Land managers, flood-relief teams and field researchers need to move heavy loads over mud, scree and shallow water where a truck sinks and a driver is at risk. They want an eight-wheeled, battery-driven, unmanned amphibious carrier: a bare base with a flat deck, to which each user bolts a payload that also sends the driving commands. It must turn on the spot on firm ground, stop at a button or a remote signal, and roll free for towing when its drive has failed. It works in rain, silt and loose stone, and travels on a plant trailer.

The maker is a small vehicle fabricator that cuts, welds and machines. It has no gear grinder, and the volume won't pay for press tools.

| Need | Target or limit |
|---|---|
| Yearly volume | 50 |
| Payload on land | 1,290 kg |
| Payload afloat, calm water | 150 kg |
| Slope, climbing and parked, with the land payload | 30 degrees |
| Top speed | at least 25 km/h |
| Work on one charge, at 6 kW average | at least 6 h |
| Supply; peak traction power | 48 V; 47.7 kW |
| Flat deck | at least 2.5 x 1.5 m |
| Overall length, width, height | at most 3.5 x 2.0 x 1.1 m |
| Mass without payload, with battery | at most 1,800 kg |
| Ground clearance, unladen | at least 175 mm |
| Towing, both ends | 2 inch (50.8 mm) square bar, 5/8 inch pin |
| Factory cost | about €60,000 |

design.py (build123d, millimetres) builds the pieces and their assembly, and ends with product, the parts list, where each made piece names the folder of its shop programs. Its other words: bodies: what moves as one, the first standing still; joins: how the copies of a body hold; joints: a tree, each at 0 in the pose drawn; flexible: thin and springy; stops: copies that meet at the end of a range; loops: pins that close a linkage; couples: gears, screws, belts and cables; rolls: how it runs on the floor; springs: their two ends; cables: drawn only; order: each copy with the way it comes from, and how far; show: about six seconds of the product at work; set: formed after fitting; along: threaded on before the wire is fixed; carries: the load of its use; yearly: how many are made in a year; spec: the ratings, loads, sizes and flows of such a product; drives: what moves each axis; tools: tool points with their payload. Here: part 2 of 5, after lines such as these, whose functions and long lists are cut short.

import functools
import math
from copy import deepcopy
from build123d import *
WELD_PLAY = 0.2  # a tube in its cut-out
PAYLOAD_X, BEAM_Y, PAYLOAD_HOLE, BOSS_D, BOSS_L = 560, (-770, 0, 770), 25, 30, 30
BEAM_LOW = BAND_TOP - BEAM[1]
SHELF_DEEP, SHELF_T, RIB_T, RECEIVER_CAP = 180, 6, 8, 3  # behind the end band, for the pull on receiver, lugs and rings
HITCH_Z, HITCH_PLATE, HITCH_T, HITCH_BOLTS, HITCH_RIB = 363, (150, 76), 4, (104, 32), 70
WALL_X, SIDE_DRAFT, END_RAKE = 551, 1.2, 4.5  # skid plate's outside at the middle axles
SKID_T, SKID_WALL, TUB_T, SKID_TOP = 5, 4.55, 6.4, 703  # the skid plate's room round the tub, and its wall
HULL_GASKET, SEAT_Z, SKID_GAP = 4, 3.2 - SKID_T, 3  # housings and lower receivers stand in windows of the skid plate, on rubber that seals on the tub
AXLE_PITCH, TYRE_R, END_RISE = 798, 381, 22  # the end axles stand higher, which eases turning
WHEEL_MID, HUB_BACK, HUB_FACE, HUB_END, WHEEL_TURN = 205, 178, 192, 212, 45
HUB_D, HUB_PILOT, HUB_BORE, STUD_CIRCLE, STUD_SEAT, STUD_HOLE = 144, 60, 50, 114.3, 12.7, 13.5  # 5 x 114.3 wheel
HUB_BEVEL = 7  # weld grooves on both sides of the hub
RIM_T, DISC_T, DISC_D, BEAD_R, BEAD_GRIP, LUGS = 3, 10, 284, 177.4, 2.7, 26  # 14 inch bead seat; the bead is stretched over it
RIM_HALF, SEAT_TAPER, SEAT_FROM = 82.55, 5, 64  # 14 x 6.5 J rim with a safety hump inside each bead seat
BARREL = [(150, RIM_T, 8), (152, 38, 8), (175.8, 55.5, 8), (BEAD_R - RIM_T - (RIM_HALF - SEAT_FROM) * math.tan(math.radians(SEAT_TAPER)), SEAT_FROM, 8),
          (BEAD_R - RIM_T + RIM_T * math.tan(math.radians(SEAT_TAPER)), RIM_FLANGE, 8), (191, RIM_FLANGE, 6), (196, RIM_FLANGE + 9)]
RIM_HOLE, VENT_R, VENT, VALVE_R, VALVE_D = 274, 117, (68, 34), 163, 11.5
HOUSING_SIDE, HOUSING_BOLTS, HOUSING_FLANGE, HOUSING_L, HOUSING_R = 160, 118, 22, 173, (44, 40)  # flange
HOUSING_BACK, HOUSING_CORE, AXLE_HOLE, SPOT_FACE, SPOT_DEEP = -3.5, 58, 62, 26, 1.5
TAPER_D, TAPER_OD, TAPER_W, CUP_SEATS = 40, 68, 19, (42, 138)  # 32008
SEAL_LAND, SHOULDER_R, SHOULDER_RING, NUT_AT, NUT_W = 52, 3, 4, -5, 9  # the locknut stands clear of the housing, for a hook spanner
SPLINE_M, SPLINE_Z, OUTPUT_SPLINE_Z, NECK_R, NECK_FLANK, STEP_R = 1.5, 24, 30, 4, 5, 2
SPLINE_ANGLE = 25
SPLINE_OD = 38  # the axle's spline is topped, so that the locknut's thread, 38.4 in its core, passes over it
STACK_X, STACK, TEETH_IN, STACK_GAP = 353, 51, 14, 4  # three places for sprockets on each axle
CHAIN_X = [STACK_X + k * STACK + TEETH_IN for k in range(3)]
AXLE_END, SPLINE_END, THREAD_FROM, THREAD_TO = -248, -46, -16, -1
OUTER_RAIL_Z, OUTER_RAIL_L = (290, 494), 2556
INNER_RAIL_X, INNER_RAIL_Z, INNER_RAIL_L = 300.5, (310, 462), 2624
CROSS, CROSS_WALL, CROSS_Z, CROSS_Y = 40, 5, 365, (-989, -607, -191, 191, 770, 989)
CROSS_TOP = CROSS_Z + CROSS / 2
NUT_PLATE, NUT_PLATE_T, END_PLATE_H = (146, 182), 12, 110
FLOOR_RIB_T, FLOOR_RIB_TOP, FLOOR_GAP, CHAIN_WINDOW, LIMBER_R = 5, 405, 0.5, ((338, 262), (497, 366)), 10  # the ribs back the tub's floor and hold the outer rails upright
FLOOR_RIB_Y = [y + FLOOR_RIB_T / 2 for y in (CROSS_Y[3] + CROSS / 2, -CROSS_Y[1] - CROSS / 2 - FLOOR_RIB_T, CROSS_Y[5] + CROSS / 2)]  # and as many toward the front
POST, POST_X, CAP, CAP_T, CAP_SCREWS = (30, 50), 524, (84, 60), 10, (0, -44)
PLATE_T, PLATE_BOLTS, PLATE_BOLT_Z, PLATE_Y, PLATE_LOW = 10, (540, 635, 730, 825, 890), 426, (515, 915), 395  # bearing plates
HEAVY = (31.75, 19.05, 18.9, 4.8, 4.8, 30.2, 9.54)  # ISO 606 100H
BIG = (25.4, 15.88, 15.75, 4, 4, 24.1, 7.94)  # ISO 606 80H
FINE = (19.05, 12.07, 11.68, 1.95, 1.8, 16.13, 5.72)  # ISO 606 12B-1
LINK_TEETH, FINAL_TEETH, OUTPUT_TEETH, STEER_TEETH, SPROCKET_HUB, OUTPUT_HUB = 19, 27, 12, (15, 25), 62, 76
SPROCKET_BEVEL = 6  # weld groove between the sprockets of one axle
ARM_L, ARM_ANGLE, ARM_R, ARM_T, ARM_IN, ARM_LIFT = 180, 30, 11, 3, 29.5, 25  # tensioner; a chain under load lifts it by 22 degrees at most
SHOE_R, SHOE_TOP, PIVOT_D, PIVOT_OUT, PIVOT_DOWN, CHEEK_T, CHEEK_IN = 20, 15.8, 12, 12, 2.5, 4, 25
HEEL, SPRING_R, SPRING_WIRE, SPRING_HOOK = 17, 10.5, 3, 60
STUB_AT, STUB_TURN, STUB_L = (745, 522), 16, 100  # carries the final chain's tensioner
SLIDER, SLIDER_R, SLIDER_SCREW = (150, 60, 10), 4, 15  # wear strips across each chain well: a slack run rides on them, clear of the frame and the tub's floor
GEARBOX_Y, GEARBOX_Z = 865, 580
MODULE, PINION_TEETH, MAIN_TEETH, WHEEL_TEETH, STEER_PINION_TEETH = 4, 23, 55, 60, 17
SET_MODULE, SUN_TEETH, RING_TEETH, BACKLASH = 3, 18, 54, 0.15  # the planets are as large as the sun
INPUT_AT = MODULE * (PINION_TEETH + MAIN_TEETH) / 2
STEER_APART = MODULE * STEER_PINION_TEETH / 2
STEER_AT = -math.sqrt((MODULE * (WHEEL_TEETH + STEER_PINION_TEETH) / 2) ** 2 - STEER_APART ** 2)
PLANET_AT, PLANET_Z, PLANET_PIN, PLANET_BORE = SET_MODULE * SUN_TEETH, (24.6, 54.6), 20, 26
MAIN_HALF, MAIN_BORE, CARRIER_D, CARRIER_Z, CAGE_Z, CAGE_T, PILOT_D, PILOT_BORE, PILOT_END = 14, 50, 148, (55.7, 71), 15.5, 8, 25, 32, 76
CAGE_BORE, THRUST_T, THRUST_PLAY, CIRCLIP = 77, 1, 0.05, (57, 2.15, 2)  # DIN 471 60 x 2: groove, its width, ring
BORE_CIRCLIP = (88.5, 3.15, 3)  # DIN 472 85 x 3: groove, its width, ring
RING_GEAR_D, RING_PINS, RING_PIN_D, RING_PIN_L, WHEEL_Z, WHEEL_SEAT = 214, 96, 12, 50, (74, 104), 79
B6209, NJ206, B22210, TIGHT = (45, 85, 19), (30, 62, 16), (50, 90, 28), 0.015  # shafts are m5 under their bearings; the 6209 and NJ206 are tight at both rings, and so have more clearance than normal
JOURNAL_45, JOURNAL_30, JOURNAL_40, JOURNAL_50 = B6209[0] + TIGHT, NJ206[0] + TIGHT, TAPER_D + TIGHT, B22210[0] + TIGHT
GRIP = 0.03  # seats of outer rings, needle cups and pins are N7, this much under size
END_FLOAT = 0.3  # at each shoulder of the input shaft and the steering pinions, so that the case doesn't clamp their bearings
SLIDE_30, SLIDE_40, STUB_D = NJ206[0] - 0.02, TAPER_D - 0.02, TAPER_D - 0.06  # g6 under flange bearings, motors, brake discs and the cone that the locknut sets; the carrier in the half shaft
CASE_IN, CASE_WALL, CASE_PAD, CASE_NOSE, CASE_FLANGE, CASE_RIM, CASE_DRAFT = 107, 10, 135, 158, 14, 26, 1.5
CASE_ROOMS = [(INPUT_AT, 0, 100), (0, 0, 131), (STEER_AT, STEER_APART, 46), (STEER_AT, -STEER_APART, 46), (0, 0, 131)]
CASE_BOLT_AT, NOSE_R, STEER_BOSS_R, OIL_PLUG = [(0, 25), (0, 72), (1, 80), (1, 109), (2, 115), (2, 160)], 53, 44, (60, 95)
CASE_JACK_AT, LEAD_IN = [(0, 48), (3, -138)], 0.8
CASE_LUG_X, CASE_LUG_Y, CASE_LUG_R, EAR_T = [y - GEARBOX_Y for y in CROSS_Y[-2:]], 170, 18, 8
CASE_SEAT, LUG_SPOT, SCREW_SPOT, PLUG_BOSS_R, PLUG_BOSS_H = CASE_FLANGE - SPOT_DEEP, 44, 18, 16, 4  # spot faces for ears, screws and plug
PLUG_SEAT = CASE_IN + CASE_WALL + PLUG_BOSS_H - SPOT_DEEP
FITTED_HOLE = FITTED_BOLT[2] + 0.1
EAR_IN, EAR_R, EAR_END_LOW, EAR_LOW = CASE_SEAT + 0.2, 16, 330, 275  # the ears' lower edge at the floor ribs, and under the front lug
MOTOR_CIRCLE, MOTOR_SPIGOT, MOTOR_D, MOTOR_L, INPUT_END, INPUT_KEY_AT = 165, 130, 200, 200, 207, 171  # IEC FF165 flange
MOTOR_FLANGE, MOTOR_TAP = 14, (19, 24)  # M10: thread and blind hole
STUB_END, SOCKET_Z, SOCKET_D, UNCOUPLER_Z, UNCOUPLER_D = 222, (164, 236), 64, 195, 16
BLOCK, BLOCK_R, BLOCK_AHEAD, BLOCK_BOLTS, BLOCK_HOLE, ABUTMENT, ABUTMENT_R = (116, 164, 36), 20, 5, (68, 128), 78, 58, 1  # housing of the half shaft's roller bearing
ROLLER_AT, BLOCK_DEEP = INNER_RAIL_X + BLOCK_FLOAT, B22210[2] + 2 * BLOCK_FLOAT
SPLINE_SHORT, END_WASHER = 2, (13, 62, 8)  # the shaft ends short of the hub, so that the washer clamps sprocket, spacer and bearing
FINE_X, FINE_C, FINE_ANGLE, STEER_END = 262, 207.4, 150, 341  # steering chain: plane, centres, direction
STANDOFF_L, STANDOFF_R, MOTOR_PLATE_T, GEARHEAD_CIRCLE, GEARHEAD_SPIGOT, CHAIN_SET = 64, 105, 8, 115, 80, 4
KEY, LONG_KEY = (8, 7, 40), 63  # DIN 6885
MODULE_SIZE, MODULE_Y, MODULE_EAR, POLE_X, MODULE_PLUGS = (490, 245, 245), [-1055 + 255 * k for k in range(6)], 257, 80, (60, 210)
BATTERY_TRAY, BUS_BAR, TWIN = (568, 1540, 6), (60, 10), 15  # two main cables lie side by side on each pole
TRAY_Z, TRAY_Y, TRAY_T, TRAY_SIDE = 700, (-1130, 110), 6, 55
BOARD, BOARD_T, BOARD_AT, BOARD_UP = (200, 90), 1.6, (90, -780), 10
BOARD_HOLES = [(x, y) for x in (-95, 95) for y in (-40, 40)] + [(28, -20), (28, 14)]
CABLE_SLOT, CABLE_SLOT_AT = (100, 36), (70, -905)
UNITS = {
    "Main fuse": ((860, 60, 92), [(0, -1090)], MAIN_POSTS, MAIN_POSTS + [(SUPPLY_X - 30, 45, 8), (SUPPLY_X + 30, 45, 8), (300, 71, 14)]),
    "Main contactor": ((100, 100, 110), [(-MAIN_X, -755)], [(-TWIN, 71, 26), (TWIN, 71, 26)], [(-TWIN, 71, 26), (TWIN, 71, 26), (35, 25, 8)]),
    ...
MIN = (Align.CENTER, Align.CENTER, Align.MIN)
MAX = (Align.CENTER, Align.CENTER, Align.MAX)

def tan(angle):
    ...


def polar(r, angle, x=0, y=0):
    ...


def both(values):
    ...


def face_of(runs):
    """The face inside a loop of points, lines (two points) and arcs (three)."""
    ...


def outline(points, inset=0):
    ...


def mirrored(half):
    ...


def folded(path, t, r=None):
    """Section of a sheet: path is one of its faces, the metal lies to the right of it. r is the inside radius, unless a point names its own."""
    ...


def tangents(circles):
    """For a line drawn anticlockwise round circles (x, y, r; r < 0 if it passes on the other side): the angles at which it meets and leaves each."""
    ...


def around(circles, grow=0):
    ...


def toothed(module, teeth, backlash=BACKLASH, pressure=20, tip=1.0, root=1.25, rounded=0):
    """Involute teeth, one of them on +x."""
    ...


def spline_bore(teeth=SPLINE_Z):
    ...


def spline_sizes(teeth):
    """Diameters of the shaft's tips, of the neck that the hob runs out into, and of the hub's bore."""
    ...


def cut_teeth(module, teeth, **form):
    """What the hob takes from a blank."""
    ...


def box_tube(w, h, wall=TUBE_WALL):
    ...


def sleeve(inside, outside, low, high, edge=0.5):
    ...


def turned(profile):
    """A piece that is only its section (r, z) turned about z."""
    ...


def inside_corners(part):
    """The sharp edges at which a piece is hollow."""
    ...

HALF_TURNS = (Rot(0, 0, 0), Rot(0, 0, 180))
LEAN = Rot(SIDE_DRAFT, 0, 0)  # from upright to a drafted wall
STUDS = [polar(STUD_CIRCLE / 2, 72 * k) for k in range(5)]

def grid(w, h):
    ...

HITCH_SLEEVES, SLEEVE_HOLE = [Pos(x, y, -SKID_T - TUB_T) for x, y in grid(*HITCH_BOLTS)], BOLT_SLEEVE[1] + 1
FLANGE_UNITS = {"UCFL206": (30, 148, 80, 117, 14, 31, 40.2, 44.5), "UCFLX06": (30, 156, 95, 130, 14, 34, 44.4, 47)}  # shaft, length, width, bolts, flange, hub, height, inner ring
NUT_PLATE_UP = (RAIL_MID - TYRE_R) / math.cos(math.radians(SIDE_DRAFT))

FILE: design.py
def make_nut_plate():  # as high as the rail's web; turned over, it fits the end axles
    with BuildPart() as plate:
        with BuildSketch():
            with Locations((0, NUT_PLATE_UP)):
                RectangleRounded(*NUT_PLATE, 14)
            Circle(AXLE_HOLE / 2 + 10, mode=Mode.SUBTRACT)
        extrude(amount=NUT_PLATE_T / 2, both=True)
        with Locations([LEAN.inverse() * Pos(p) for p in grid(HOUSING_BOLTS, HOUSING_BOLTS)]):  # parallel to the axle
            Hole(6)
    return plate.part


def make_end_plate():
    with BuildPart() as plate:
        Box(2 * INNER_RAIL_X - WELD_PLAY, END_PLATE_H, NUT_PLATE_T, align=MAX)
        with Locations(grid(*HITCH_BOLTS)):
            Hole(5)
    return plate.part


def make_end_rib():  # stiffens the end plate against the pull on the lower receiver
    with BuildPart() as rib:
        Box(2 * INNER_RAIL_X - WELD_PLAY, HITCH_RIB, RIB_T, align=(Align.CENTER, Align.MAX, Align.MIN))
    return rib.part


POST_LENGTH, TRAY_SCREW_Z = BEAM_LOW - CAP_T - OUTER_RAIL_Z[1], TRAY_Z + 35
POST_HOLES = [(y, TRAY_SCREW_Z - OUTER_RAIL_Z[1]) for y in both([10])]


def make_post():
    with BuildPart() as post:
        extrude(box_tube(*POST, CROSS_WALL), POST_LENGTH)
        with Locations([Plane.YZ.offset(-POST[0] / 2) * Pos(p) for p in POST_HOLES]):
            Hole(2.5, CROSS_WALL + 2)
    return post.part


def make_post_cap():
    with BuildPart() as cap:
        with BuildSketch():
            with Locations((sum(CAP_SCREWS) / 2, 0)):
                RectangleRounded(*CAP, 6)
        extrude(amount=CAP_T)
        with Locations([(x, 0) for x in CAP_SCREWS]):
            Hole(5)
    return cap.part


EAR_LUGS = [(y, GEARBOX_Z - CASE_LUG_Y) for y in CROSS_Y[-2:]]


def make_gearbox_ear():
    """Reaches from floor rib to floor rib, which take the gearbox's torque; two cross tubes pass through it. Its x points to the rear."""
    ((first, top), (second, _)), play, tube = EAR_LUGS, (FLOOR_RIB_T + WELD_PLAY) / 2, CROSS + WELD_PLAY
    front, rear = FLOOR_RIB_Y[1] + play, FLOOR_RIB_Y[2] - play
    with BuildPart() as ear:
        with BuildSketch() as side:
            add(outline([(front, EAR_END_LOW), (first, EAR_LOW, 200), (rear, EAR_END_LOW), (rear, top), (first - 60, top, 200), (front, CROSS_TOP)]))
            with Locations(EAR_LUGS):
                Circle(EAR_R)
            fillet([v for v in side.vertices() if abs(v.Y - top) < 0.01 and first - EAR_R - 1 < v.X < second], EAR_T)
            with Locations((first, CROSS_Z)):
                RectangleRounded(tube, tube, 2 * CROSS_WALL, mode=Mode.SUBTRACT)
            with Locations((second + CROSS / 2, CROSS_Z)):
                RectangleRounded(tube + CROSS, tube, 2 * CROSS_WALL, mode=Mode.SUBTRACT)
        extrude(amount=EAR_T / 2, both=True)
        with Locations(EAR_LUGS):
            Hole(FITTED_HOLE / 2)
    return ear.part


def make_battery_tray():
    w, length, t = BATTERY_TRAY
    with BuildPart() as tray:
        with BuildSketch(Plane.XZ):
            add(folded([(w / 2, 36), (w / 2, 0), (-w / 2, 0), (-w / 2, 36)], t, 10))
        extrude(amount=length / 2, both=True)
        with BuildSketch():
            with Locations([(0, y - sum(MODULE_Y) / 6) for y in MODULE_Y]):
                RectangleRounded(400, 190, 30)
                with Locations([(x, 0) for x in both([MODULE_EAR])]):
                    Circle(3)
        extrude(amount=t, mode=Mode.SUBTRACT)
    return tray.part


# ---------------------------------------------------------------- wheels
BEAD = [(BEAD_R - BEAD_GRIP - 1, SEAT_FROM), (BEAD_R - BEAD_GRIP, RIM_HALF - 7), (BEAD_R + 4, RIM_HALF), (194, RIM_HALF)]
CARCASS = BEAD + [(202, 92), (203, 98), (208, 103), (211, 101.5), (226, 117, 60), (247, 122), (248, 124), (251, 124.5), (252, 123), (278, 129, 120), (338, 112, 50), (357, 84), (TYRE_R - 18, 30)]
AIR = [CARCASS[0], (BEAD_R + 14, 67), (230, 103), (278, 115), (326, 101), (345, 78), (350, 30)]
TREAD = [(250, 114), (268, 131), (325, 128), (366, 119), (374, 104), (379, 62), (TYRE_R, 20)]
SHOULDER_BLOCK = [(-10, 56), (12, 56), (23, 68), (19, 88), (27, 100), (21, 140), (-21, 140), (-27, 100), (-19, 88), (-23, 68)]
CENTRE_BLOCK = [(-42, -3), (-20, -6), (-4, 6), (14, 8), (36, 30), (32, 47), (10, 49), (-4, 36), (-22, 34), (-44, 14)]
SIDE_LUGS = ([(-20, 345), (-25, 322), (-15, 300), (-18, 274), (-2, 266), (8, 292), (22, 318), (20, 345)], [(-20, 345), (-27, 322), (-2, 288), (24, 320), (20, 345)])
LUG_DIMPLE, EJECTOR_RIB = [(-14, 323), (-3, 302), (10, 323)], [(352, 80), (361, 80), (349, 106), (339, 106)]
EJECTOR = [(0, 64), (7, 73), (0, 82), (-7, 73)]


def make_tyre():
    """30 x 10 R14, with shoulder blocks that are long and short in turn and run down the side walls, stone ejectors between them, and a rib that guards the rim."""
    whole = lambda half: half + [(r, -h, *rest) for r, h, *rest in reversed(half)]
    envelope = HALF_TURNS[1] * turned(whole(TREAD))
    with BuildPart() as blocks:
        for k, side_lug in enumerate(SIDE_LUGS):
            for shape, turn, slot in ((SHOULDER_BLOCK, k, (0, 82, 90)), (CENTRE_BLOCK, k + 0.5, (-4, 21, 32))):
                plane = Plane(Rot(0, 0, turn * 360 / LUGS) * Plane.YZ.offset(TYRE_R + 1).location)
                with BuildSketch(plane):
                    add(outline([(u, min(h, 140 - 28 * k)) for u, h in shape]))
                extrude(amount=-(52 if shape is SHOULDER_BLOCK else 30))
                with BuildSketch(plane):
                    with Locations(slot[:2]):
                        Rectangle(30, 6, rotation=slot[2])  # sipe
                extrude(amount=-13, mode=Mode.SUBTRACT)
            wall, gap = Plane(Rot(0, 0, k * 360 / LUGS - 90) * Pos(0, 0, 103)), Rot(0, 0, (k + 0.5) * 360 / LUGS)
            extrude(wall * outline(side_lug), 32 - 5 * k)
            extrude(wall.offset(22) * outline(LUG_DIMPLE), 12, mode=Mode.SUBTRACT)
            extrude(gap * (Plane.YZ.offset(TYRE_R - 17) * outline(EJECTOR)), -11)
            extrude(gap * (Plane.XZ * outline(EJECTOR_RIB)), 2, both=True)
        add(envelope, mode=Mode.INTERSECT)
    rows = [Rot(0, 0, 720 * k / LUGS) * side * deepcopy(block) for k in range(LUGS // 2) for side in (Rot(0, 0, 0), Rot(180, 0, 0) * Rot(0, 0, 45 / LUGS)) for block in blocks.solids()]
    with BuildPart() as tyre:
        with BuildSketch(Plane.XZ):
            add(outline(whole(CARCASS)))
        revolve(axis=Axis.Z)
        add(rows)
        with BuildSketch(Plane.XZ):
            add(outline(whole([(BEAD_R - 5, AIR[0][1])] + AIR)))
        revolve(axis=Axis.Z, mode=Mode.SUBTRACT)
    return tyre.part


RIM = [(RIM_HOLE / 2, RIM_T)] + BARREL  # the face that lies on the mandrel
VENTS = [Rot(0, 0, 36 + 72 * k) * Pos(VENT_R, 0) * Rot(0, 0, 90) for k in range(5)]
WELL_SLOPE = math.degrees(math.atan2(BARREL[2][1] - BARREL[1][1], BARREL[2][0] - BARREL[1][0]))
VALVE = Pos(VALVE_R, 0, BARREL[1][1] + (VALVE_R - BARREL[1][0]) * tan(WELL_SLOPE)) * Rot(0, -WELL_SLOPE, 0)


def make_rim(outer):  # two spun halves, welded airtight
    with BuildPart() as rim:
        with BuildSketch(Plane.XZ):
            add(folded(RIM, RIM_T))
        revolve(axis=Axis.Z)
        if outer:
            with Locations(VALVE):
                Hole(VALVE_D / 2, 6)
    return rim.part


def make_wheel_disc():
    with BuildPart() as disc:
        with BuildSketch():
            Circle(DISC_D / 2)
            Circle(HUB_PILOT / 2 + 0.3, mode=Mode.SUBTRACT)
            with Locations(VENTS):
                SlotOverall(*VENT, mode=Mode.SUBTRACT)
        extrude(amount=DISC_T)
        with Locations(STUDS):
            Hole(STUD_HOLE / 2)
    return disc.part


def make_valve():
    return turned([(0, -6), (7.5, -6), (7.5, -RIM_T - 0.2), (VALVE_D / 2, -RIM_T - 0.2), (VALVE_D / 2, 0.3), (7, 0.3), (4, 14), (4, 20), (5, 20), (5, 30, -1), (0, 30)])


HUB = [(HUB_BORE / 2, HUB_BACK, -HUB_BEVEL), (HUB_D / 2, HUB_BACK, -1), (HUB_D / 2, HUB_FACE, -1), (HUB_PILOT / 2, HUB_FACE), (HUB_PILOT / 2, HUB_END, -1), (HUB_BORE / 2, HUB_END, -1)]
WHEEL_FACE = HUB_FACE + DISC_T
CAP_GROOVE = (WHEEL_FACE + 2, WHEEL_FACE + 6, HUB_PILOT / 2 - 0.7)  # the hub cap's bead snaps into it
_, SPLINE_NECK, _ = spline_sizes(SPLINE_Z)
SPLINE_FROM, CONE_FROM, SHOULDER_AT = STACK_X - WALL_X, CUP_SEATS[1] - 4, CUP_SEATS[1] + TAPER_W + SHOULDER_RING
AXLE_BLANK = [(0, AXLE_END), (SLIDE_30 / 2, AXLE_END, -1), (SLIDE_30 / 2, SPLINE_FROM, STEP_R), (SPLINE_OD / 2, SPLINE_FROM, -1.5), (SPLINE_OD / 2, SPLINE_END + 10),
              (TAPER_D / 2, THREAD_FROM - 10), (TAPER_D / 2, THREAD_TO), (SLIDE_40 / 2, THREAD_TO + 1), (SLIDE_40 / 2, CONE_FROM - 1), (JOURNAL_40 / 2, CONE_FROM), (JOURNAL_40 / 2, SHOULDER_AT, SHOULDER_R),
              (SEAL_LAND / 2, SHOULDER_AT, -0.3), (SEAL_LAND / 2, HUB_BACK), (HUB_BORE / 2 - 0.05, HUB_BACK + 3), (HUB_BORE / 2 - 0.05, HUB_END, -HUB_BEVEL), (0, HUB_END)]
AXLE_NECK = (SPLINE_END, THREAD_FROM, SPLINE_NECK / 2)  # from, to, radius: the hob's run-out


def make_hub():
    with BuildPart() as hub:
        with BuildSketch(Plane.XZ):
            add(outline(HUB))
            with Locations((CAP_GROOVE[2], CAP_GROOVE[0])):
                Rectangle(2, CAP_GROOVE[1] - CAP_GROOVE[0], align=Align.MIN, mode=Mode.SUBTRACT)
        revolve(axis=Axis.Z)
        with Locations([(x, y, HUB_FACE) for x, y in STUDS]):
            Hole(STUD_SEAT / 2)
    return hub.part


def splined(blank, neck, teeth, low, high):
    """A turned shaft with a spline, and beside it a neck (from, to, radius) with sloping flanks and round corners."""
    start, end, r = neck
    with BuildPart() as piece:
        with BuildSketch(Plane.XZ):
            add(outline(blank))
            add(outline([(r + NECK_FLANK, start), (r, start + NECK_FLANK, NECK_R), (r, end - NECK_FLANK, NECK_R), (r + NECK_FLANK, end)]), mode=Mode.SUBTRACT)
        revolve(axis=Axis.Z)
        extrude(Pos(0, 0, low) * cut_teeth(SPLINE_M, teeth, backlash=0.05, pressure=SPLINE_ANGLE), high - low, dir=(0, 0, 1), mode=Mode.SUBTRACT)
    return piece.part


def make_axle():  # thread M40 x 1.5
    return splined(AXLE_BLANK, AXLE_NECK, SPLINE_Z, SPLINE_FROM, SPLINE_END + NECK_FLANK + 1)


CUP_SEAT = TAPER_OD - GRIP
MOUTH_Z = SEAT_Z + 1.7  # where the lead-in for cup and seal ends
HOUSING_BORE = [(CUP_SEAT / 2 + MOUTH_Z + 2 * SKID_T, -2 * SKID_T), (CUP_SEAT / 2, MOUTH_Z), (CUP_SEAT / 2, CUP_SEATS[0]), (HOUSING_CORE / 2, CUP_SEATS[0]), (HOUSING_CORE / 2, CUP_SEATS[1]),
                (CUP_SEAT / 2, CUP_SEATS[1]), (CUP_SEAT / 2, HOUSING_L - 1), (CUP_SEAT / 2 + 1, HOUSING_L)]


def housing_casting(stock=0):
    """The outside as cast, with stock on both ends; it parts at the flange's back."""
    front, lean = HOUSING_FLANGE + SPOT_DEEP, (HOUSING_R[0] - HOUSING_R[1]) / (HOUSING_L - HOUSING_FLANGE)
    with BuildPart() as casting:
        with BuildSketch(Plane.XY.offset(HOUSING_BACK - stock)):
            RectangleRounded(HOUSING_SIDE + 2 * stock * tan(1.5), HOUSING_SIDE + 2 * stock * tan(1.5), 16)
        extrude(amount=front - HOUSING_BACK + stock, taper=1.5)
        with BuildSketch(Plane.XZ):
            add(outline([(0, front - 1), (HOUSING_R[0] + 9, front - 1), (HOUSING_R[0] + 9, front), (HOUSING_R[0], front, 8), (HOUSING_R[1] - stock * lean, HOUSING_L + stock), (0, HOUSING_L + stock)]))
        revolve(axis=Axis.Z)
        for turn in (0, 90):  # ribs
            with BuildSketch(Plane.XY.offset(front - 1)):
                Rectangle(HOUSING_SIDE - 12, 12, rotation=turn)
            with BuildSketch(Plane.XY.offset(front + 90)):
                Rectangle(2 * HOUSING_R[1] - 2, 7, rotation=turn)
            loft()
        fillet(inside_corners(casting.part), 3)
    return casting.part

def make_axle_housing():
    with BuildPart() as housing:
        add(housing_casting())
        split(bisect_by=Plane(LEAN).offset(SEAT_Z), keep=Keep.TOP)  # the back leans as the hull's side does
        with BuildSketch(Plane.XZ):
            add(outline([(0, -2 * SKID_T)] + HOUSING_BORE + [(0, HOUSING_L)]))
        revolve(axis=Axis.Z, mode=Mode.SUBTRACT)
        with Locations([(x, y, HOUSING_FLANGE + SPOT_DEEP) for x, y in grid(HOUSING_BOLTS, HOUSING_BOLTS)]):
            CounterBoreHole(6.5, SPOT_FACE / 2, SPOT_DEEP, 2 * HOUSING_FLANGE)
    return housing.part


def make_housing_gasket():
    with BuildPart() as gasket:
        with BuildSketch():
            RectangleRounded(HOUSING_SIDE, HOUSING_SIDE, 16)
            Circle(TAPER_OD / 2, mode=Mode.SUBTRACT)
            with Locations(grid(HOUSING_BOLTS, HOUSING_BOLTS)):
                Circle(SLEEVE_HOLE / 2, mode=Mode.SUBTRACT)
        extrude(amount=HULL_GASKET)
    return gasket.part


SEAL_SLEEVE = sleeve(TAPER_D + 0.05, SEAL_LAND, NUT_AT, CUP_SEATS[0] - TAPER_W, 1)
BACKING_RING = [(TAPER_D / 2 + 0.05, SHOULDER_AT - SHOULDER_RING, -0.3), (SEAL_LAND / 2 - 0.1, SHOULDER_AT - SHOULDER_RING, -1.5), (SEAL_LAND / 2 - 0.1, SHOULDER_AT), (TAPER_D / 2 + 0.05, SHOULDER_AT, -SHOULDER_R)]


def make_seal_sleeve():  # the locknut sets the bearings through it, and the inner seal runs on it
    return turned(SEAL_SLEEVE)


def make_shoulder_ring():  # backs the outer cone over the axle's fillet
    return turned(BACKING_RING)


# ---------------------------------------------------------------- chain drive
def pitch_radius(chain, teeth):
    return chain[0] / 2 / math.sin(math.pi / teeth)


def tip_radius(chain, teeth):
    return round(pitch_radius(chain, teeth) + 0.36 * chain[1])


def sprocket_gap(chain, teeth):
    """One tooth gap to ISO 606, on +x."""
    p, seat, flank, half = pitch_radius(chain, teeth), 0.505 * chain[1], 0.12 * chain[1] * (teeth + 2), 70 - 45 / teeth
    cx, cy = polar(seat + flank, 180 - half, p)
    reach = math.degrees(0.66 * chain[1] / flank)
    up = [polar(flank, -half + reach * k, cx, cy) for k in (0, 0.5, 1)]
    down = [(x, -y) for x, y in reversed(up)]
    far = p + chain[1]
    return face_of([down, [down[-1], (p - seat, 0), up[0]], up, [(far, up[-1][1]), (far, down[0][1])]])


def sprocket_blank(chain, teeth, bore, hub, low, high, bevel=1):
    """Teeth about z = 0, hub from low to high."""
    tip, half, edge = tip_radius(chain, teeth), round(0.465 * chain[2], 1), round(0.1 * chain[0], 1)
    back = [(hub / 2, low, -1), (hub / 2, -half)] if low < -half else []
    return ([(bore / 2, min(low, -half), -0.5)] + back + [(tip - 4 * edge, -half), (tip, edge - half), (tip, half - edge), (tip - 4 * edge, half)]
            + [(hub / 2, half), (hub / 2, high, -bevel), (bore / 2, high, -0.5)])


# By their teeth: chain, teeth of the spline, hub, and where the hub ends.
SPROCKETS = {LINK_TEETH: (BIG, SPLINE_Z, SPROCKET_HUB, STACK - TEETH_IN - STACK_GAP), FINAL_TEETH: (HEAVY, SPLINE_Z, SPROCKET_HUB, STACK - TEETH_IN),
             OUTPUT_TEETH: (HEAVY, OUTPUT_SPLINE_Z, OUTPUT_HUB, STACK - TEETH_IN - STACK_GAP)}
SPROCKET_BLANKS = {n: sprocket_blank(chain, n, spline_sizes(spline)[2], hub, -TEETH_IN, end, SPROCKET_BEVEL if n == FINAL_TEETH else 1) for n, (chain, spline, hub, end) in SPROCKETS.items()}
TWIN_BLANK = sprocket_blank(BIG, LINK_TEETH, spline_sizes(SPLINE_Z)[2], SPROCKET_HUB, -TEETH_IN, STACK - TEETH_IN, SPROCKET_BEVEL)  # its hub reaches the next sprocket
OUTPUT_END = CHAIN_X[0] + SPROCKETS[OUTPUT_TEETH][3]
LIGHTENING = (76, 50)  # circle's radius and hole, in the large sprocket
FINE_HUBS, FINE_HUB_D, KEYWAY_TOP, SET_SCREW_AT = dict(zip(STEER_TEETH, ((-5.4, 34), (-5.4, 59)))), 66, NJ206[0] / 2 + 3.3, 20
FINE_BLANKS = {n: sprocket_blank(FINE, n, NJ206[0], FINE_HUB_D, *FINE_HUBS[n]) for n in STEER_TEETH}


def make_sprocket(teeth, twin=False):
    chain, spline, hub, _ = SPROCKETS[teeth]
    with BuildPart() as sprocket:
        with BuildSketch(Plane.XZ):
            add(outline(TWIN_BLANK if twin else SPROCKET_BLANKS[teeth]))
        revolve(axis=Axis.Z)
        with BuildSketch():
            with PolarLocations(0, teeth):
                add(sprocket_gap(chain, teeth))
            add(spline_bore(spline))
            if teeth == FINAL_TEETH:
                with PolarLocations(LIGHTENING[0], 6):
                    Circle(LIGHTENING[1] / 2)
        extrude(amount=STACK, both=True, mode=Mode.SUBTRACT)
        if teeth == LINK_TEETH:
            with Locations(Plane.YZ.offset(hub / 2) * Pos(0, SET_SCREW_AT)):
                Hole(4, 16)  # set screw on a tooth of the spline: it holds the sprocket in line with its chain
    return sprocket.part


def make_fine_sprocket(teeth):
    with BuildPart() as sprocket:
        with BuildSketch(Plane.XZ):
            add(outline(FINE_BLANKS[teeth]))
        revolve(axis=Axis.Z)
        with BuildSketch():
            with PolarLocations(0, teeth):
                add(sprocket_gap(FINE, teeth))
            Rectangle(KEYWAY_TOP, KEY[0], align=(Align.MIN, Align.CENTER))
        extrude(amount=FINE_HUBS[teeth][1], both=True, mode=Mode.SUBTRACT)
        with Locations(Plane.YZ.offset(FINE_HUB_D / 2) * Pos(0, SET_SCREW_AT)):
            Hole(4, 16)  # set screw on the key
    return sprocket.part


def chain_pins(chain, first, second, turn, shoe=None):
    """A loop round two sprockets (y, z, teeth), the second to the front of the first. A roller lies in the first one's gap at turn.
    Gives the pins, and the angle of a gap on the second. The shoe presses the upper run."""
    wheels = [(y, z, pitch_radius(chain, n), 360 / n) for y, z, n in (second, first)] + ([(*shoe, -SHOE_R - chain[5] / 2, 0)] if shoe else [])
    angles, runs = tangents([w[:3] for w in wheels]), []
    for (y, z, r, step), (a, b), (v, w, s, _) in zip(wheels, angles, wheels[1:] + wheels[:1]):
        p, q = Vector(polar(r, b, y, z)), Vector(polar(s, b, v, w))
        runs.append([(b - a) / step if step else math.radians(b - a) * r / chain[0], lambda t, y=y, z=z, r=r, a=a, b=b: Vector(polar(r, a + t * (b - a), y, z))])
        runs.append([(q - p).length / chain[0], lambda t, p=p, q=q: p + (q - p) * t])
    links = 2 * round(sum(n for n, _ in runs) / 2)
    slack = 1 + (links - sum(n for n, _ in runs)) / sum(n for n, _ in runs[3:])
    for run in runs[3:]:
        run[0] *= slack
    start, pins = ((turn - angles[1][0]) / wheels[1][3] + runs[0][0] + runs[1][0]) % 1, []
    for k in range(links):
        at = start + k
        for n, place in runs:
            if at <= n:
                pins.append(place(at / n))
                break
            at -= n
    return pins, angles[0][0] + start * wheels[0][3]


def make_chain(chain, pins):
    _, roller, inside, inner, outer, high, pin = chain
    with BuildPart() as loop:
        for links, z, t in ((0, inside / 2, inner), (1, inside / 2 + inner, outer)):
            plates = []
            for p, q in list(zip(pins, pins[1:] + pins[:1]))[links::2]:
                at, half = Location((p + q) / 2, math.degrees(math.atan2((q - p).Y, (q - p).X))), (q - p).length / 2
                end = [polar(high / 2, a, half) for a in (-115, 0, 115)]
                runs = [end, [end[2], (0, 0.39 * high), (-end[2][0], end[2][1])]]
                plates.append(at * face_of(runs + [[(-x, -y) for x, y in run] for run in runs]))
            add([Solid.extrude(Pos(0, 0, low) * plate, (0, 0, t)) for plate in plates for low in (z, -z - t)])
        with Locations(pins):
            Cylinder(roller / 2, inside)
            Cylinder(pin / 2, inside + 2 * (inner + outer) + 3)
    return loop.part


# A tensioner's x points along the chain, its z along the pivot; the face of its cross tube is at x = -PIVOT_OUT.
HEEL_ANGLE = math.degrees(math.acos(-PIVOT_OUT / HEEL)) - ARM_ANGLE - ARM_LIFT
ARM_BRIDGE, SHOE_HOLE = SHOE_TOP + 2 * ARM_T + 0.2, 8.2


def make_tensioner_arm():
    top, half = ARM_BRIDGE, ARM_IN + ARM_T
    with BuildPart() as arm:
        with BuildSketch(Plane.ZY):
            add(folded([(-half, -ARM_R), (-half, top), (half, top), (half, -ARM_R)], ARM_T))
        extrude(amount=ARM_L + SHOE_R, both=True)
        with BuildSketch():
            SlotCenterPoint((ARM_L / 2, 0), (0, 0), 2 * ARM_R)
            add(outline([(ARM_L - 18, 0), (ARM_L + ARM_R, 0), (ARM_L + ARM_R, top), (ARM_L - 18, top)]))
        extrude(amount=half, both=True, mode=Mode.INTERSECT)
        for z in (-half, ARM_IN):
            with BuildSketch(Plane.XY.offset(z)):
                add(outline([(0, 0), (20, ARM_R), polar(HEEL, HEEL_ANGLE)]))  # heel: the stop against the cross tube
            extrude(amount=ARM_T)
        for x, d in ((0, PIVOT_D + 0.25), (SPRING_HOOK, SPRING_WIRE + 0.5), (ARM_L, 8.5)):
            with Locations((x, 0)):
                Hole(d / 2)
    return arm.part


def make_tensioner_shoe():
    with BuildPart() as shoe:
        with BuildSketch():
            add(outline(mirrored([(SHOE_R, -SHOE_R, SHOE_R), (SHOE_R, SHOE_TOP, 3)])))
        extrude(amount=ARM_IN, both=True)
        Hole(SHOE_HOLE / 2)
    return shoe.part


def make_tensioner_cheek():
    with BuildPart() as cheek:
        with BuildSketch():
            add(outline([(-PIVOT_OUT, PIVOT_DOWN - 13.5), (16, -14, 12), (16, 14, 12), (-PIVOT_OUT, PIVOT_DOWN + 13.5)]))
        extrude(amount=CHEEK_T)
        Hole(PIVOT_D / 2 + 0.15)
    return cheek.part


SPRING_TURNS, SPRING_FROM, SPRING_TO = 8, -13, 15
SPRING_LEG = (-SPRING_R, 12, SPRING_FROM)


def make_tensioner_spring():
    leave = ARM_ANGLE + math.degrees(math.asin(SPRING_R / SPRING_HOOK)) - 90
    hook = Vector(*polar(SPRING_HOOK, ARM_ANGLE), SPRING_TO)
    with BuildPart() as spring:
        with BuildSketch(Plane.XZ):  # the close-wound coils as one ribbed sleeve
            pitch = (SPRING_TO - SPRING_FROM) / SPRING_TURNS
            add(outline([(SPRING_R - 1.6, SPRING_FROM - 1.6)] + [(SPRING_R + (1.4 if k % 2 else 0.2), SPRING_FROM + (k - 1) * pitch / 2) for k in range(2 * SPRING_TURNS + 3)] + [(SPRING_R - 1.6, SPRING_TO + 1.6)]))
        revolve(axis=Axis.Z)
        for a, b in ((Vector(-SPRING_R, 0, SPRING_FROM), Vector(SPRING_LEG)), (Vector(*polar(SPRING_R, leave), SPRING_TO), hook), (hook - Vector(0, 0, 2), Vector(hook.X, hook.Y, ARM_IN + ARM_T))):
            with Locations(Plane(a, z_dir=b - a)):
                Cylinder(SPRING_WIRE / 2 - (0.02 if a.Z < b.Z else 0), (b - a).length, align=MIN)
    return spring.part


def make_tensioner_stub():
    with BuildPart() as stub:
        extrude(box_tube(CROSS, CROSS, CROSS_WALL), STUB_L)
    return stub.part


def make_chain_slider():
    length, wide, t = SLIDER
    with BuildPart() as slider:
        with BuildSketch(Plane.YZ):
            RectangleRounded(wide, t, SLIDER_R, align=(Align.CENTER, Align.MIN))
        extrude(amount=length / 2, both=True)
        with Locations([(x, 0) for x in both([SLIDER_SCREW])]):
            Hole(3.3)
    return slider.part


# ---------------------------------------------------------------- steering gearbox
# Both traction motors turn the sun shaft. Each side's carrier is its output. The steering pinions turn the two ring gears opposite ways.
def blank_radius(module, teeth):
    return module * (teeth / 2 + 1)


def both_ends(half):
    return half + [(r, -z, *rest) for r, z, *rest in reversed(half)]


INPUT_SEAT, NOSE_SEAT, STEER_SEAT = CASE_IN + B6209[2], CASE_IN + 2 * B6209[2], CASE_IN + NJ206[2]
INPUT_STEP = INPUT_SEAT + 2
INPUT_FLOOR, STEER_FLOOR = INPUT_SEAT + END_FLOAT, STEER_SEAT + END_FLOAT
SUN_SHAFT = both_ends([(0, -PILOT_END), (PILOT_D / 2, -PILOT_END, -1), (PILOT_D / 2, -PLANET_Z[1]), (blank_radius(SET_MODULE, SUN_TEETH), -PLANET_Z[1], -1)])
SUN_GROOVES = [(z, z + CIRCLIP[1], CIRCLIP[0] / 2) for z in (-MAIN_HALF - CIRCLIP[1], MAIN_HALF)]  # from, to, radius: the circlips hold the main gear between them
INPUT_SHAFT = both_ends([(0, -INPUT_END), (SLIDE_30 / 2, -INPUT_END, -1), (SLIDE_30 / 2, -INPUT_STEP, STEP_R), (JOURNAL_45 / 2, -INPUT_STEP, -1), (JOURNAL_45 / 2, -CASE_IN),
                         (26, -CASE_IN, -1), (26, -MAIN_HALF - 1), (blank_radius(MODULE, PINION_TEETH), -MAIN_HALF - 1, -1)])
MAIN_GEAR = sleeve(MAIN_BORE, 2 * blank_radius(MODULE, MAIN_TEETH), -MAIN_HALF, MAIN_HALF, 1)
SEAT_85, SEAT_62, PLANET_SEAT, PILOT_SEAT, PIN_SEAT = (d - GRIP for d in (B6209[1], NJ206[1], PLANET_BORE, PILOT_BORE, PLANET_PIN))
MOTOR_RECESS = MOTOR_SPIGOT + 0.15
PLANET = sleeve(PLANET_SEAT, 2 * blank_radius(SET_MODULE, SUN_TEETH), *PLANET_Z)
RING_TIP = 0.85  # of a module: the inner teeth are shortened to clear the planets' roots
RING_GEAR = sleeve(SET_MODULE * (RING_TEETH - 2 * RING_TIP), RING_GEAR_D, WHEEL_Z[0] - RING_PIN_L + 0.2, WHEEL_Z[0])
STEERING_WHEEL = [(38, WHEEL_Z[0], -1), (blank_radius(MODULE, WHEEL_TEETH), WHEEL_Z[0], -1), (blank_radius(MODULE, WHEEL_TEETH), WHEEL_Z[1], -1), (SEAT_85 / 2, WHEEL_Z[1], -1),
                  (SEAT_85 / 2, WHEEL_SEAT), (38, WHEEL_SEAT)]
WHEEL_GROOVE = (WHEEL_SEAT + B6209[2], WHEEL_SEAT + B6209[2] + BORE_CIRCLIP[1], BORE_CIRCLIP[0] / 2)  # from, to, radius: the bearing is held between lip and circlip
CARRIER = [(0, PILOT_END + 1), (PILOT_SEAT / 2, PILOT_END + 1), (PILOT_SEAT / 2, CARRIER_Z[0], -0.5), (CARRIER_D / 2, CARRIER_Z[0], -1), (CARRIER_D / 2, CARRIER_Z[1], -1), (27, CARRIER_Z[1]),
           (27, WHEEL_SEAT), (JOURNAL_45 / 2, WHEEL_SEAT), (JOURNAL_45 / 2, SOCKET_Z[0] - 2, -1), (STUB_D / 2, SOCKET_Z[0] - 2), (STUB_D / 2, STUB_END, -1), (0, STUB_END)]
BEARING_SPACER = sleeve(B6209[0] + 0.1, 54, WHEEL_SEAT + B6209[2], CASE_IN)
OUTPUT_SPLINE_OD, OUTPUT_NECK, _ = spline_sizes(OUTPUT_SPLINE_Z)
HALF_SHAFT_END, HALF_SHAFT_NECK, END_TAP = OUTPUT_END - SPLINE_SHORT, (ROLLER_AT + B22210[2] + 2.5, STACK_X, OUTPUT_NECK / 2), (26, 34)  # M12: thread and hole
HALF_SHAFT = [(0, STUB_END + 2), (TAPER_D / 2, STUB_END + 2), (TAPER_D / 2, SOCKET_Z[0], -1), (SOCKET_D / 2, SOCKET_Z[0], -1), (SOCKET_D / 2, SOCKET_Z[1]), (ABUTMENT / 2, SOCKET_Z[1] + 6),
              (ABUTMENT / 2, ROLLER_AT, -0.5), (JOURNAL_50 / 2, ROLLER_AT, ABUTMENT_R), (JOURNAL_50 / 2, HALF_SHAFT_NECK[0] - 1), (OUTPUT_SPLINE_OD / 2, HALF_SHAFT_NECK[0] + 1),
              (OUTPUT_SPLINE_OD / 2, HALF_SHAFT_END, -1.5), (0, HALF_SHAFT_END)]
OUTPUT_SPACER, END_WASHER_SECTION = sleeve(B22210[0] + 0.1, ABUTMENT, ROLLER_AT + B22210[2], STACK_X), sleeve(*END_WASHER[:2], 0, END_WASHER[2])
BLOCK_SEAT = B22210[1] + 0.02  # H7
PLANETS = [polar(PLANET_AT, 120 * k) for k in range(3)]
RING_SCREWS = [polar(RING_PINS, 60 * k) for k in range(6)]
MAIN_HOLES, WHEEL_HOLES = (68, 50), (72, 38)  # lightening: circle's radius and hole
KEY_FROM = FINE_X + 5  # where the keys of both fine sprockets end, outboard
KEY_AT = KEY_FROM - LONG_KEY / 2


def keyseat(at, length=KEY[2]):
    """In a shaft of 30, on +x."""
    with BuildPart(mode=Mode.PRIVATE) as seat:
        with BuildSketch(Plane.YZ.offset(NJ206[0] / 2 - 4)):
            with Locations((0, at)):
                SlotOverall(length, KEY[0], rotation=90)
        extrude(amount=5)
    return seat.part


def steering_pinion_blank(end):
    tip, journal, slide = blank_radius(MODULE, STEER_PINION_TEETH), JOURNAL_30 / 2, SLIDE_30 / 2
    return [(0, -STEER_SEAT), (journal, -STEER_SEAT, -1), (journal, -CASE_IN), (19, -CASE_IN, -1), (19, -MAIN_HALF), (tip, -MAIN_HALF, -1), (tip, WHEEL_Z[1], -1),
            (19, WHEEL_Z[1]), (19, CASE_IN), (journal, CASE_IN)] + ([(journal, CASE_PAD + 2), (slide, CASE_PAD + 3), (slide, end, -1)] if end > CASE_PAD else [(journal, end, -1)]) + [(0, end)]


def gear(blank, module, teeth, low, high, **form):
    with BuildPart() as piece:
        add(blank)
        extrude(Pos(0, 0, low) * cut_teeth(module, teeth, **form), high - low, dir=(0, 0, 1), mode=Mode.SUBTRACT)
    return piece.part


def sun_bore():
    return toothed(SET_MODULE, SUN_TEETH, BACKLASH - 0.15, tip=1.1, root=(SUN_TEETH - MAIN_BORE / SET_MODULE) / 2)


def ring_bore():
    return toothed(SET_MODULE, RING_TEETH, -BACKLASH, tip=1.25, root=RING_TIP)


def make_sun_shaft():
    with BuildPart() as sun:
        with BuildSketch(Plane.XZ):
            add(outline(SUN_SHAFT))
            for low, high, r in SUN_GROOVES:
                with Locations((r, low)):
                    Rectangle(r, high - low, align=Align.MIN, mode=Mode.SUBTRACT)
        revolve(axis=Axis.Z)
    return gear(sun.part, SET_MODULE, SUN_TEETH, -PLANET_Z[1], PLANET_Z[1])


def make_input_shaft():
    with BuildPart() as pinion:
        add(gear(turned(INPUT_SHAFT), MODULE, PINION_TEETH, -MAIN_HALF - 1, MAIN_HALF + 1, rounded=MODULE / 2))
        add([keyseat(z, LONG_KEY) for z in both([INPUT_KEY_AT])], mode=Mode.SUBTRACT)
    return pinion.part


def make_main_gear():
    with BuildPart() as wheel:
        add(gear(turned(MAIN_GEAR), MODULE, MAIN_TEETH, -MAIN_HALF, MAIN_HALF))
        with BuildSketch():
            add(sun_bore())
            with PolarLocations(MAIN_HOLES[0], 6):
                Circle(MAIN_HOLES[1] / 2)
        extrude(amount=MAIN_HALF, both=True, mode=Mode.SUBTRACT)
    return wheel.part


def make_planet():
    return gear(turned(PLANET), SET_MODULE, SUN_TEETH, *PLANET_Z)


def make_ring_gear():
    with BuildPart() as ring:
        add(turned(RING_GEAR))
        with BuildSketch():
            add(ring_bore())
            with Locations(RING_SCREWS):
                Circle(RING_PIN_D / 2 + 0.05)  # floats on its shoulder screws
        extrude(amount=WHEEL_Z[0], mode=Mode.SUBTRACT)
    return ring.part


def make_steering_wheel():
    with BuildPart() as wheel:
        add(gear(turned(STEERING_WHEEL), MODULE, WHEEL_TEETH, *WHEEL_Z))
        with BuildSketch():
            with Locations(RING_SCREWS):
                Circle(5)
            with PolarLocations(WHEEL_HOLES[0], 6, 30):
                Circle(WHEEL_HOLES[1] / 2)
        extrude(amount=WHEEL_Z[1], mode=Mode.SUBTRACT)
        low, high, r = WHEEL_GROOVE
        with Locations((0, 0, low)):
            Cylinder(r, high - low, align=MIN, mode=Mode.SUBTRACT)
    return wheel.part


def make_steering_pinion(driven=False):
    with BuildPart() as pinion:
        add(gear(turned(steering_pinion_blank(STEER_END if driven else STEER_SEAT)), MODULE, STEER_PINION_TEETH, -MAIN_HALF, WHEEL_Z[1], rounded=MODULE / 2))
        if driven:
            add(keyseat(KEY_AT, LONG_KEY), mode=Mode.SUBTRACT)
    return pinion.part


def make_carrier():
    with BuildPart() as carrier:
        add(turned(CARRIER))
        with Locations([(x, y, CARRIER_Z[1]) for x, y in PLANETS]):
            Hole(PIN_SEAT / 2, 20)
        with Locations(Plane.XZ * Pos(0, UNCOUPLER_Z)):
            Hole(UNCOUPLER_D / 2 + 0.05)
    return carrier.part


def make_carrier_plate():
    with BuildPart() as plate:
        with BuildSketch():
            Circle(CARRIER_D / 2)
            Circle(CAGE_BORE / 2, mode=Mode.SUBTRACT)
        extrude(amount=CAGE_T)
        with Locations(PLANETS):
            Hole(PIN_SEAT / 2)
    return plate.part


def make_bearing_spacer():
    return turned(BEARING_SPACER)


def make_half_shaft():
    with BuildPart() as piece:
        add(splined(HALF_SHAFT, HALF_SHAFT_NECK, OUTPUT_SPLINE_Z, STACK_X - NECK_FLANK - 1, HALF_SHAFT_END))
        with Locations(Plane.XZ * Pos(0, UNCOUPLER_Z)):
            Hole(UNCOUPLER_D / 2 + 0.05)
        with Locations((0, 0, HALF_SHAFT_END)):
            Hole(6, END_TAP[0])
            Hole(5.1, END_TAP[1])
    return piece.part


def make_output_spacer():
    return turned(OUTPUT_SPACER)


def make_end_washer():
    return turned(END_WASHER_SECTION)


BLOCK_HOLES = [(x - BLOCK_AHEAD, y) for x, y in grid(*BLOCK_BOLTS)]


def make_bearing_block():
    """Its x points to the rear. The outer ring floats between its lip and the bearing plate."""
    with BuildPart() as block:
        with BuildSketch():
            with Locations((-BLOCK_AHEAD, 0)):
                RectangleRounded(*BLOCK[:2], BLOCK_R)
            Circle(BLOCK_HOLE / 2, mode=Mode.SUBTRACT)
        extrude(amount=BLOCK[2])
        Cylinder(BLOCK_SEAT / 2, BLOCK_DEEP, align=MIN, mode=Mode.SUBTRACT)
        Cone(BLOCK_SEAT / 2 + LEAD_IN, BLOCK_SEAT / 2, LEAD_IN, align=MIN, mode=Mode.SUBTRACT)
        with Locations(BLOCK_HOLES):
            Hole(7)
    return block.part


def on_flange(places):
    return [polar(CASE_ROOMS[k][2] + CASE_WALL + CASE_RIM / 2 + 1, angle, *CASE_ROOMS[k][:2]) for k, angle in places]


CASE_BOLTS = on_flange(CASE_BOLT_AT)  # tapped; their mirror images are plain
CASE_PLAIN = [(x, -y) for x, y in CASE_BOLTS]
CASE_JACKS = on_flange(CASE_JACK_AT)  # tapped; screws in them part the halves
CASE_DOWELS = [(INPUT_AT + CASE_ROOMS[0][2] + CASE_WALL + CASE_RIM / 2, 0), (STEER_AT - CASE_ROOMS[2][2] - CASE_WALL - CASE_RIM / 2, 0)]
CASE_LUGS = [(x, y) for x in CASE_LUG_X for y in both([CASE_LUG_Y])]
MOTOR_BOLTS = [polar(MOTOR_CIRCLE / 2, 45 + 90 * k) for k in range(4)]
# Bores: centre, diameter, from, to.
CASE_BORES = [((0, 0), SEAT_85, CASE_IN, NOSE_SEAT), ((0, 0), 62, NOSE_SEAT, CASE_NOSE), ((INPUT_AT, 0), SEAT_85, CASE_IN, INPUT_FLOOR), ((INPUT_AT, 0), 76, INPUT_FLOOR, CASE_PAD),
              ((INPUT_AT, 0), MOTOR_RECESS, CASE_PAD - 4, CASE_PAD), ((STEER_AT, STEER_APART), SEAT_62, CASE_IN, STEER_FLOOR), ((STEER_AT, STEER_APART), 52, STEER_FLOOR, STEER_SEAT + 2),
              ((STEER_AT, -STEER_APART), SEAT_62, CASE_IN, STEER_FLOOR), ((STEER_AT, -STEER_APART), 47, STEER_FLOOR, CASE_PAD)]


def case_room(stock=0):
    with BuildPart() as room:
        extrude(Pos(0, 0, -stock) * around(CASE_ROOMS, stock * tan(CASE_DRAFT)), CASE_IN + stock, taper=CASE_DRAFT)
        fillet(room.faces().sort_by(Axis.Z)[-1].edges(), 4)
    return room.part


def case_casting(stock=0):
    """The outside of one half as cast, with stock on its joint face, pad and nose."""
    roof, grow = CASE_IN + CASE_WALL, stock * tan(CASE_DRAFT)
    with BuildPart() as case:
        extrude(around(CASE_ROOMS, CASE_WALL), roof, taper=CASE_DRAFT)
        fillet(case.faces().sort_by(Axis.Z)[-1].edges(), 4)
        extrude(Pos(0, 0, -stock) * around(CASE_ROOMS, CASE_WALL + CASE_RIM + grow), CASE_FLANGE + stock, taper=CASE_DRAFT)
        for x, y in CASE_LUGS:
            extrude(Pos(0, 0, -stock) * around([(x, y, CASE_LUG_R), (x, 0.75 * y, CASE_LUG_R + 10)], grow), CASE_FLANGE + stock, taper=CASE_DRAFT)
        with Locations((0, 0, CASE_IN)):
            Cone(NOSE_R + 1, NOSE_R - 1, CASE_NOSE - CASE_IN + stock, align=MIN)
        with Locations((INPUT_AT, 0, CASE_IN)):
            Cone(MOTOR_D / 2 - 2, MOTOR_D / 2 - 3, CASE_PAD - CASE_IN + stock, align=MIN)
        extrude(Pos(STEER_AT, 0, CASE_IN) * around([(0, y, STEER_BOSS_R) for y in both([STEER_APART])]), CASE_PAD - CASE_IN, taper=CASE_DRAFT)
        with Locations((*OIL_PLUG, roof)):
            Cone(PLUG_BOSS_R, PLUG_BOSS_R - PLUG_BOSS_H * tan(2 * CASE_DRAFT), PLUG_BOSS_H, align=MIN)
        fillet(inside_corners(case.part), 2)
    return case.part


def make_gearbox_case():
    with BuildPart() as case:
        add(case_casting())
        add(case_room(), mode=Mode.SUBTRACT)
        for centre, d, low, high in CASE_BORES:
            with Locations((*centre, low)):
                Cylinder(d / 2, high - low, align=MIN, mode=Mode.SUBTRACT)
                if low == CASE_IN:
                    Cone(d / 2 + LEAD_IN, d / 2, LEAD_IN, align=MIN, mode=Mode.SUBTRACT)
        for places, d in ((CASE_BOLTS + CASE_JACKS + CASE_DOWELS, 8), (CASE_PLAIN, 9), (CASE_LUGS, FITTED_HOLE)):
            with Locations(places):
                Hole(d / 2, CASE_FLANGE)
        for places, d, z in ((CASE_PLAIN, SCREW_SPOT, CASE_SEAT), (CASE_LUGS, LUG_SPOT, CASE_SEAT), ([OIL_PLUG], SPOT_FACE, PLUG_SEAT)):
            with Locations([(x, y, z) for x, y in places]):
                Cylinder(d / 2, SPOT_DEEP, align=MIN, mode=Mode.SUBTRACT)
        with Locations([(INPUT_AT + x, y, CASE_PAD) for x, y in MOTOR_BOLTS]):
            Hole(5, MOTOR_TAP[0])
            Hole(4.25, MOTOR_TAP[1])
        with Locations((*OIL_PLUG, CASE_IN)):
            Hole(8, PLUG_SEAT - CASE_IN)
    return case.part


STEER_SHAFT = (GEARBOX_Y + STEER_AT, GEARBOX_Z + STEER_APART)
STEER_MOTOR = polar(FINE_C, FINE_ANGLE, *STEER_SHAFT)
STANDOFFS = [polar(STANDOFF_R, FINE_ANGLE + turn) for turn in (-90, 0, 90)]
GEARHEAD_BOLTS = [polar(GEARHEAD_CIRCLE / 2, 45 + 90 * k) for k in range(4)]
STANDOFF = [(6.5, 0), (14, 0, -0.5), (14, STANDOFF_L, -0.5), (6.5, STANDOFF_L)]


def make_bearing_plate(side):
    """Bolted to the inner rail's web, it carries the half shaft; the left one also the steering shaft and motor. Its x points to the rear."""
    (front, rear), top, knee = PLATE_Y, GEARBOX_Z + BLOCK[1] / 2 + 4, (PLATE_Y[0], INNER_RAIL_Z[1] + 20, 20)
    if side < 0:  # the steering shaft comes down a slot as the gearbox is lowered in
        y, z = STEER_SHAFT
        reach = [(y + 20, top, 5), (y + 20, z - 20, 19), (y - 20, z - 20, 19), (y - 20, top + 40, 30), *[(*polar(STANDOFF_R + 44, FINE_ANGLE + turn, *STEER_MOTOR), 20) for turn in (-90, 0, 90)]]
    else:
        reach = [(GEARBOX_Y - 70, top, 30), (STUB_AT[0] - 50, STUB_AT[1] + 40, 30)]
    with BuildPart() as plate:
        with BuildSketch():
            add(outline([(front, PLATE_LOW, 10), (rear, PLATE_LOW, 10), (rear, top, 20), *reach, knee]))
            with Locations([(y, PLATE_BOLT_Z) for y in PLATE_BOLTS]):
                Circle(7.75, mode=Mode.SUBTRACT)
            with Locations((GEARBOX_Y, GEARBOX_Z)):
                Circle(BLOCK_HOLE / 2, mode=Mode.SUBTRACT)
                with Locations(BLOCK_HOLES):
                    Circle(7.75, mode=Mode.SUBTRACT)
            if side < 0:
                with Locations([(STEER_SHAFT[0] + x, STEER_SHAFT[1]) for x in both([FLANGE_UNITS["UCFL206"][3] / 2])]):
                    Circle(7.75, mode=Mode.SUBTRACT)
                with Locations(STEER_MOTOR):
                    Circle(60, mode=Mode.SUBTRACT)
                    with Locations(STANDOFFS):  # slots: the steering chain is set by sliding the motor
                        SlotCenterToCenter(2 * CHAIN_SET, 13, rotation=FINE_ANGLE, mode=Mode.SUBTRACT)
        extrude(amount=PLATE_T / 2, both=True)
    return plate.part


def make_motor_plate():
    with BuildPart() as plate:
        with BuildSketch():
            add(around([(*p, 20) for p in STANDOFFS] + [(0, 0, 80)]))
            Circle(84)
            Circle(GEARHEAD_SPIGOT / 2 + 0.2, mode=Mode.SUBTRACT)
        extrude(amount=-MOTOR_PLATE_T)
        for places, d in ((STANDOFFS, 13), (GEARHEAD_BOLTS, 9)):
            with Locations(places):
                Hole(d / 2)
    return plate.part

def make_standoff():
    return turned(STANDOFF)


# ---------------------------------------------------------------- electrics
TRAY_X, TRAY_TOP, MODULE_Z = POST_X - POST[0] / 2, TRAY_Z + TRAY_T, CROSS_TOP + BATTERY_TRAY[2]
POLE_TOP, BAR_Y = MODULE_Z + MODULE_SIZE[2] + 10, (MODULE_Y[0] - 140, MODULE_Y[-1] + 20)
LUG_HOLES = [(x, BAR_Y[0] + 20) for x in both([TWIN])]
COVER_SCREWS, COVER_H, COVER_WALL = [(x, 0) for x in both([BOARD[0] / 2 + 14])], 38, 2.5


def unit_feet(name):
    (w, d, _), *_ = UNITS[name]
    return grid(w + 14, d - 30) if d > 200 else [(x, 0) for x in both([w / 2 + 7])]


UNIT_SCREWS = [(x + u, y + v) for name, (_, places, *_) in UNITS.items() for x, y in places for u, v in unit_feet(name)]
TRAY_SCREWS = [(y + v, TRAY_SCREW_Z) for y in BEAM_Y[:2] for v, _ in POST_HOLES]


def make_electrics_tray():
    with BuildPart() as tray:
        with BuildSketch(Plane.XZ.offset(-TRAY_Y[1])):
            add(folded([(TRAY_X, TRAY_Z + TRAY_SIDE), (TRAY_X, TRAY_Z), (-TRAY_X, TRAY_Z), (-TRAY_X, TRAY_Z + TRAY_SIDE)], TRAY_T, 8))
        extrude(amount=TRAY_Y[1] - TRAY_Y[0])
        with BuildSketch(Plane.XY.offset(TRAY_Z)):
            with Locations(UNIT_SCREWS):
                Circle(3)
            with Locations(BOARD_AT):
                with Locations(BOARD_HOLES):
                    Circle(1.5)
                with Locations(COVER_SCREWS):
                    Circle(2)
            with Locations(CABLE_SLOT_AT):
                SlotOverall(*CABLE_SLOT)
        extrude(amount=TRAY_T, mode=Mode.SUBTRACT)
        with Locations([Plane.YZ * Pos(p) for p in TRAY_SCREWS]):
            Hole(3.25)
    return tray.part


def make_bus_bar():  # its insulating sleeve and the caps of its screws aren't drawn
    with BuildPart() as bar:
        with BuildSketch():
            with Locations((0, sum(BAR_Y) / 2)):
                RectangleRounded(BUS_BAR[0], BAR_Y[1] - BAR_Y[0], 5)
        extrude(amount=BUS_BAR[1])
        with Locations([(0, y) for y in MODULE_Y]):
            Hole(4.5)
        with Locations(LUG_HOLES):
            Hole(6.5)
    return bar.part


# Plugs along the board's front (-1) and rear (1) edge, with their poles.
TERMINALS = {"supply": (-72, -1, 2), "left pump": (-52, -1, 2), "right pump": (-32, -1, 2), "battery bus": (0, -1, 5), "relay": (62, -1, 6),
             "contactor": (-80, 1, 2), "key": (-56, 1, 4), "drive bus": (-27, 1, 4), "stop": (-3, 1, 2), "payload bus": (33, 1, 6), "pilot": (72, 1, 4)}
PLUG_PITCH = 5.08


def make_control_board():
    with BuildPart() as board:
        Box(*BOARD, BOARD_T, align=MIN)
        with Locations(BOARD_HOLES):
            Hole(1.6)
    return board.part


def make_board_cover():
    w, d = BOARD[0] + 10, BOARD[1] + 10
    with BuildPart() as cover:
        with BuildSketch():
            RectangleRounded(w, d, 5)
        extrude(amount=COVER_H)
        fillet(cover.edges().group_by(Axis.Z)[-1], 4)
        with BuildSketch():
            SlotCenterToCenter(2 * COVER_SCREWS[1][0], 14)
        extrude(amount=3)
        Box(w - 2 * COVER_WALL, d - 2 * COVER_WALL, COVER_H - COVER_WALL, align=MIN, mode=Mode.SUBTRACT)
        for x, way, poles in TERMINALS.values():
            with Locations((x, way * d / 2)):
                Box(poles * PLUG_PITCH + 4, 12, BOARD_UP + 18, align=MIN, mode=Mode.SUBTRACT)
        with Locations(COVER_SCREWS):
            Hole(2.25)
    return cover.part


# ---------------------------------------------------------------- bought parts
HEXAGON = {3: (5.5, 2), 6: (10, 4), 8: (13, 5.3), 10: (16, 6.4), 12: (18, 7.5), 14: (21, 8.8)}  # across flats, head
SOCKET = {3: 2.5, 4: 3, 5: 4, 6: 5, 8: 6, 10: 8}
BUTTON = {5: (9.5, 2.75, 3), 6: (10.5, 3.3, 4)}
LOCK_NUT = {8: (6.8, 9.2), 12: (10.8, 14.4)}
FLANGE_HEAD = {12: (24.7, 1.8, 15, 12.1)}  # ISO 4162: flange, its rim, across flats, head
STUD_L = 42
SHOULDER = {12: (10, 16, 18, 9, 6), 16: (12, 18, 24, 11, 8)}  # thread, its length, head, its height, key


def make_screw(standard, d, length):
    with BuildPart() as screw:
        Cylinder(d / 2, length, align=MAX)
        if standard == "ISO4017":
            with BuildSketch():
                RegularPolygon(HEXAGON[d][0] / 2, 6, major_radius=False)
            extrude(amount=HEXAGON[d][1])
        else:
            head, high, key = {"ISO7380": BUTTON.get(d), "ISO4762": ({3: 5.5, 4: 7, 5: 8.5, 6: 10, 8: 13, 10: 16}.get(d), d, SOCKET.get(d)), "ISO4026": (d, 0, d / 2)}[standard]
            if standard == "ISO7380":
                add(turned([(0, 0), (head / 2, 0), (head / 2, 0.5), (0.36 * head, 0.75 * high), (0.24 * head, high), (0, high)]))
            elif high:
                Cylinder(head / 2, high, align=MIN)
            with BuildSketch(Plane.XY.offset(high)):
                RegularPolygon(key / 2, 6, major_radius=False)
            extrude(amount=-0.55 * (high or d), mode=Mode.SUBTRACT)
    return screw.part
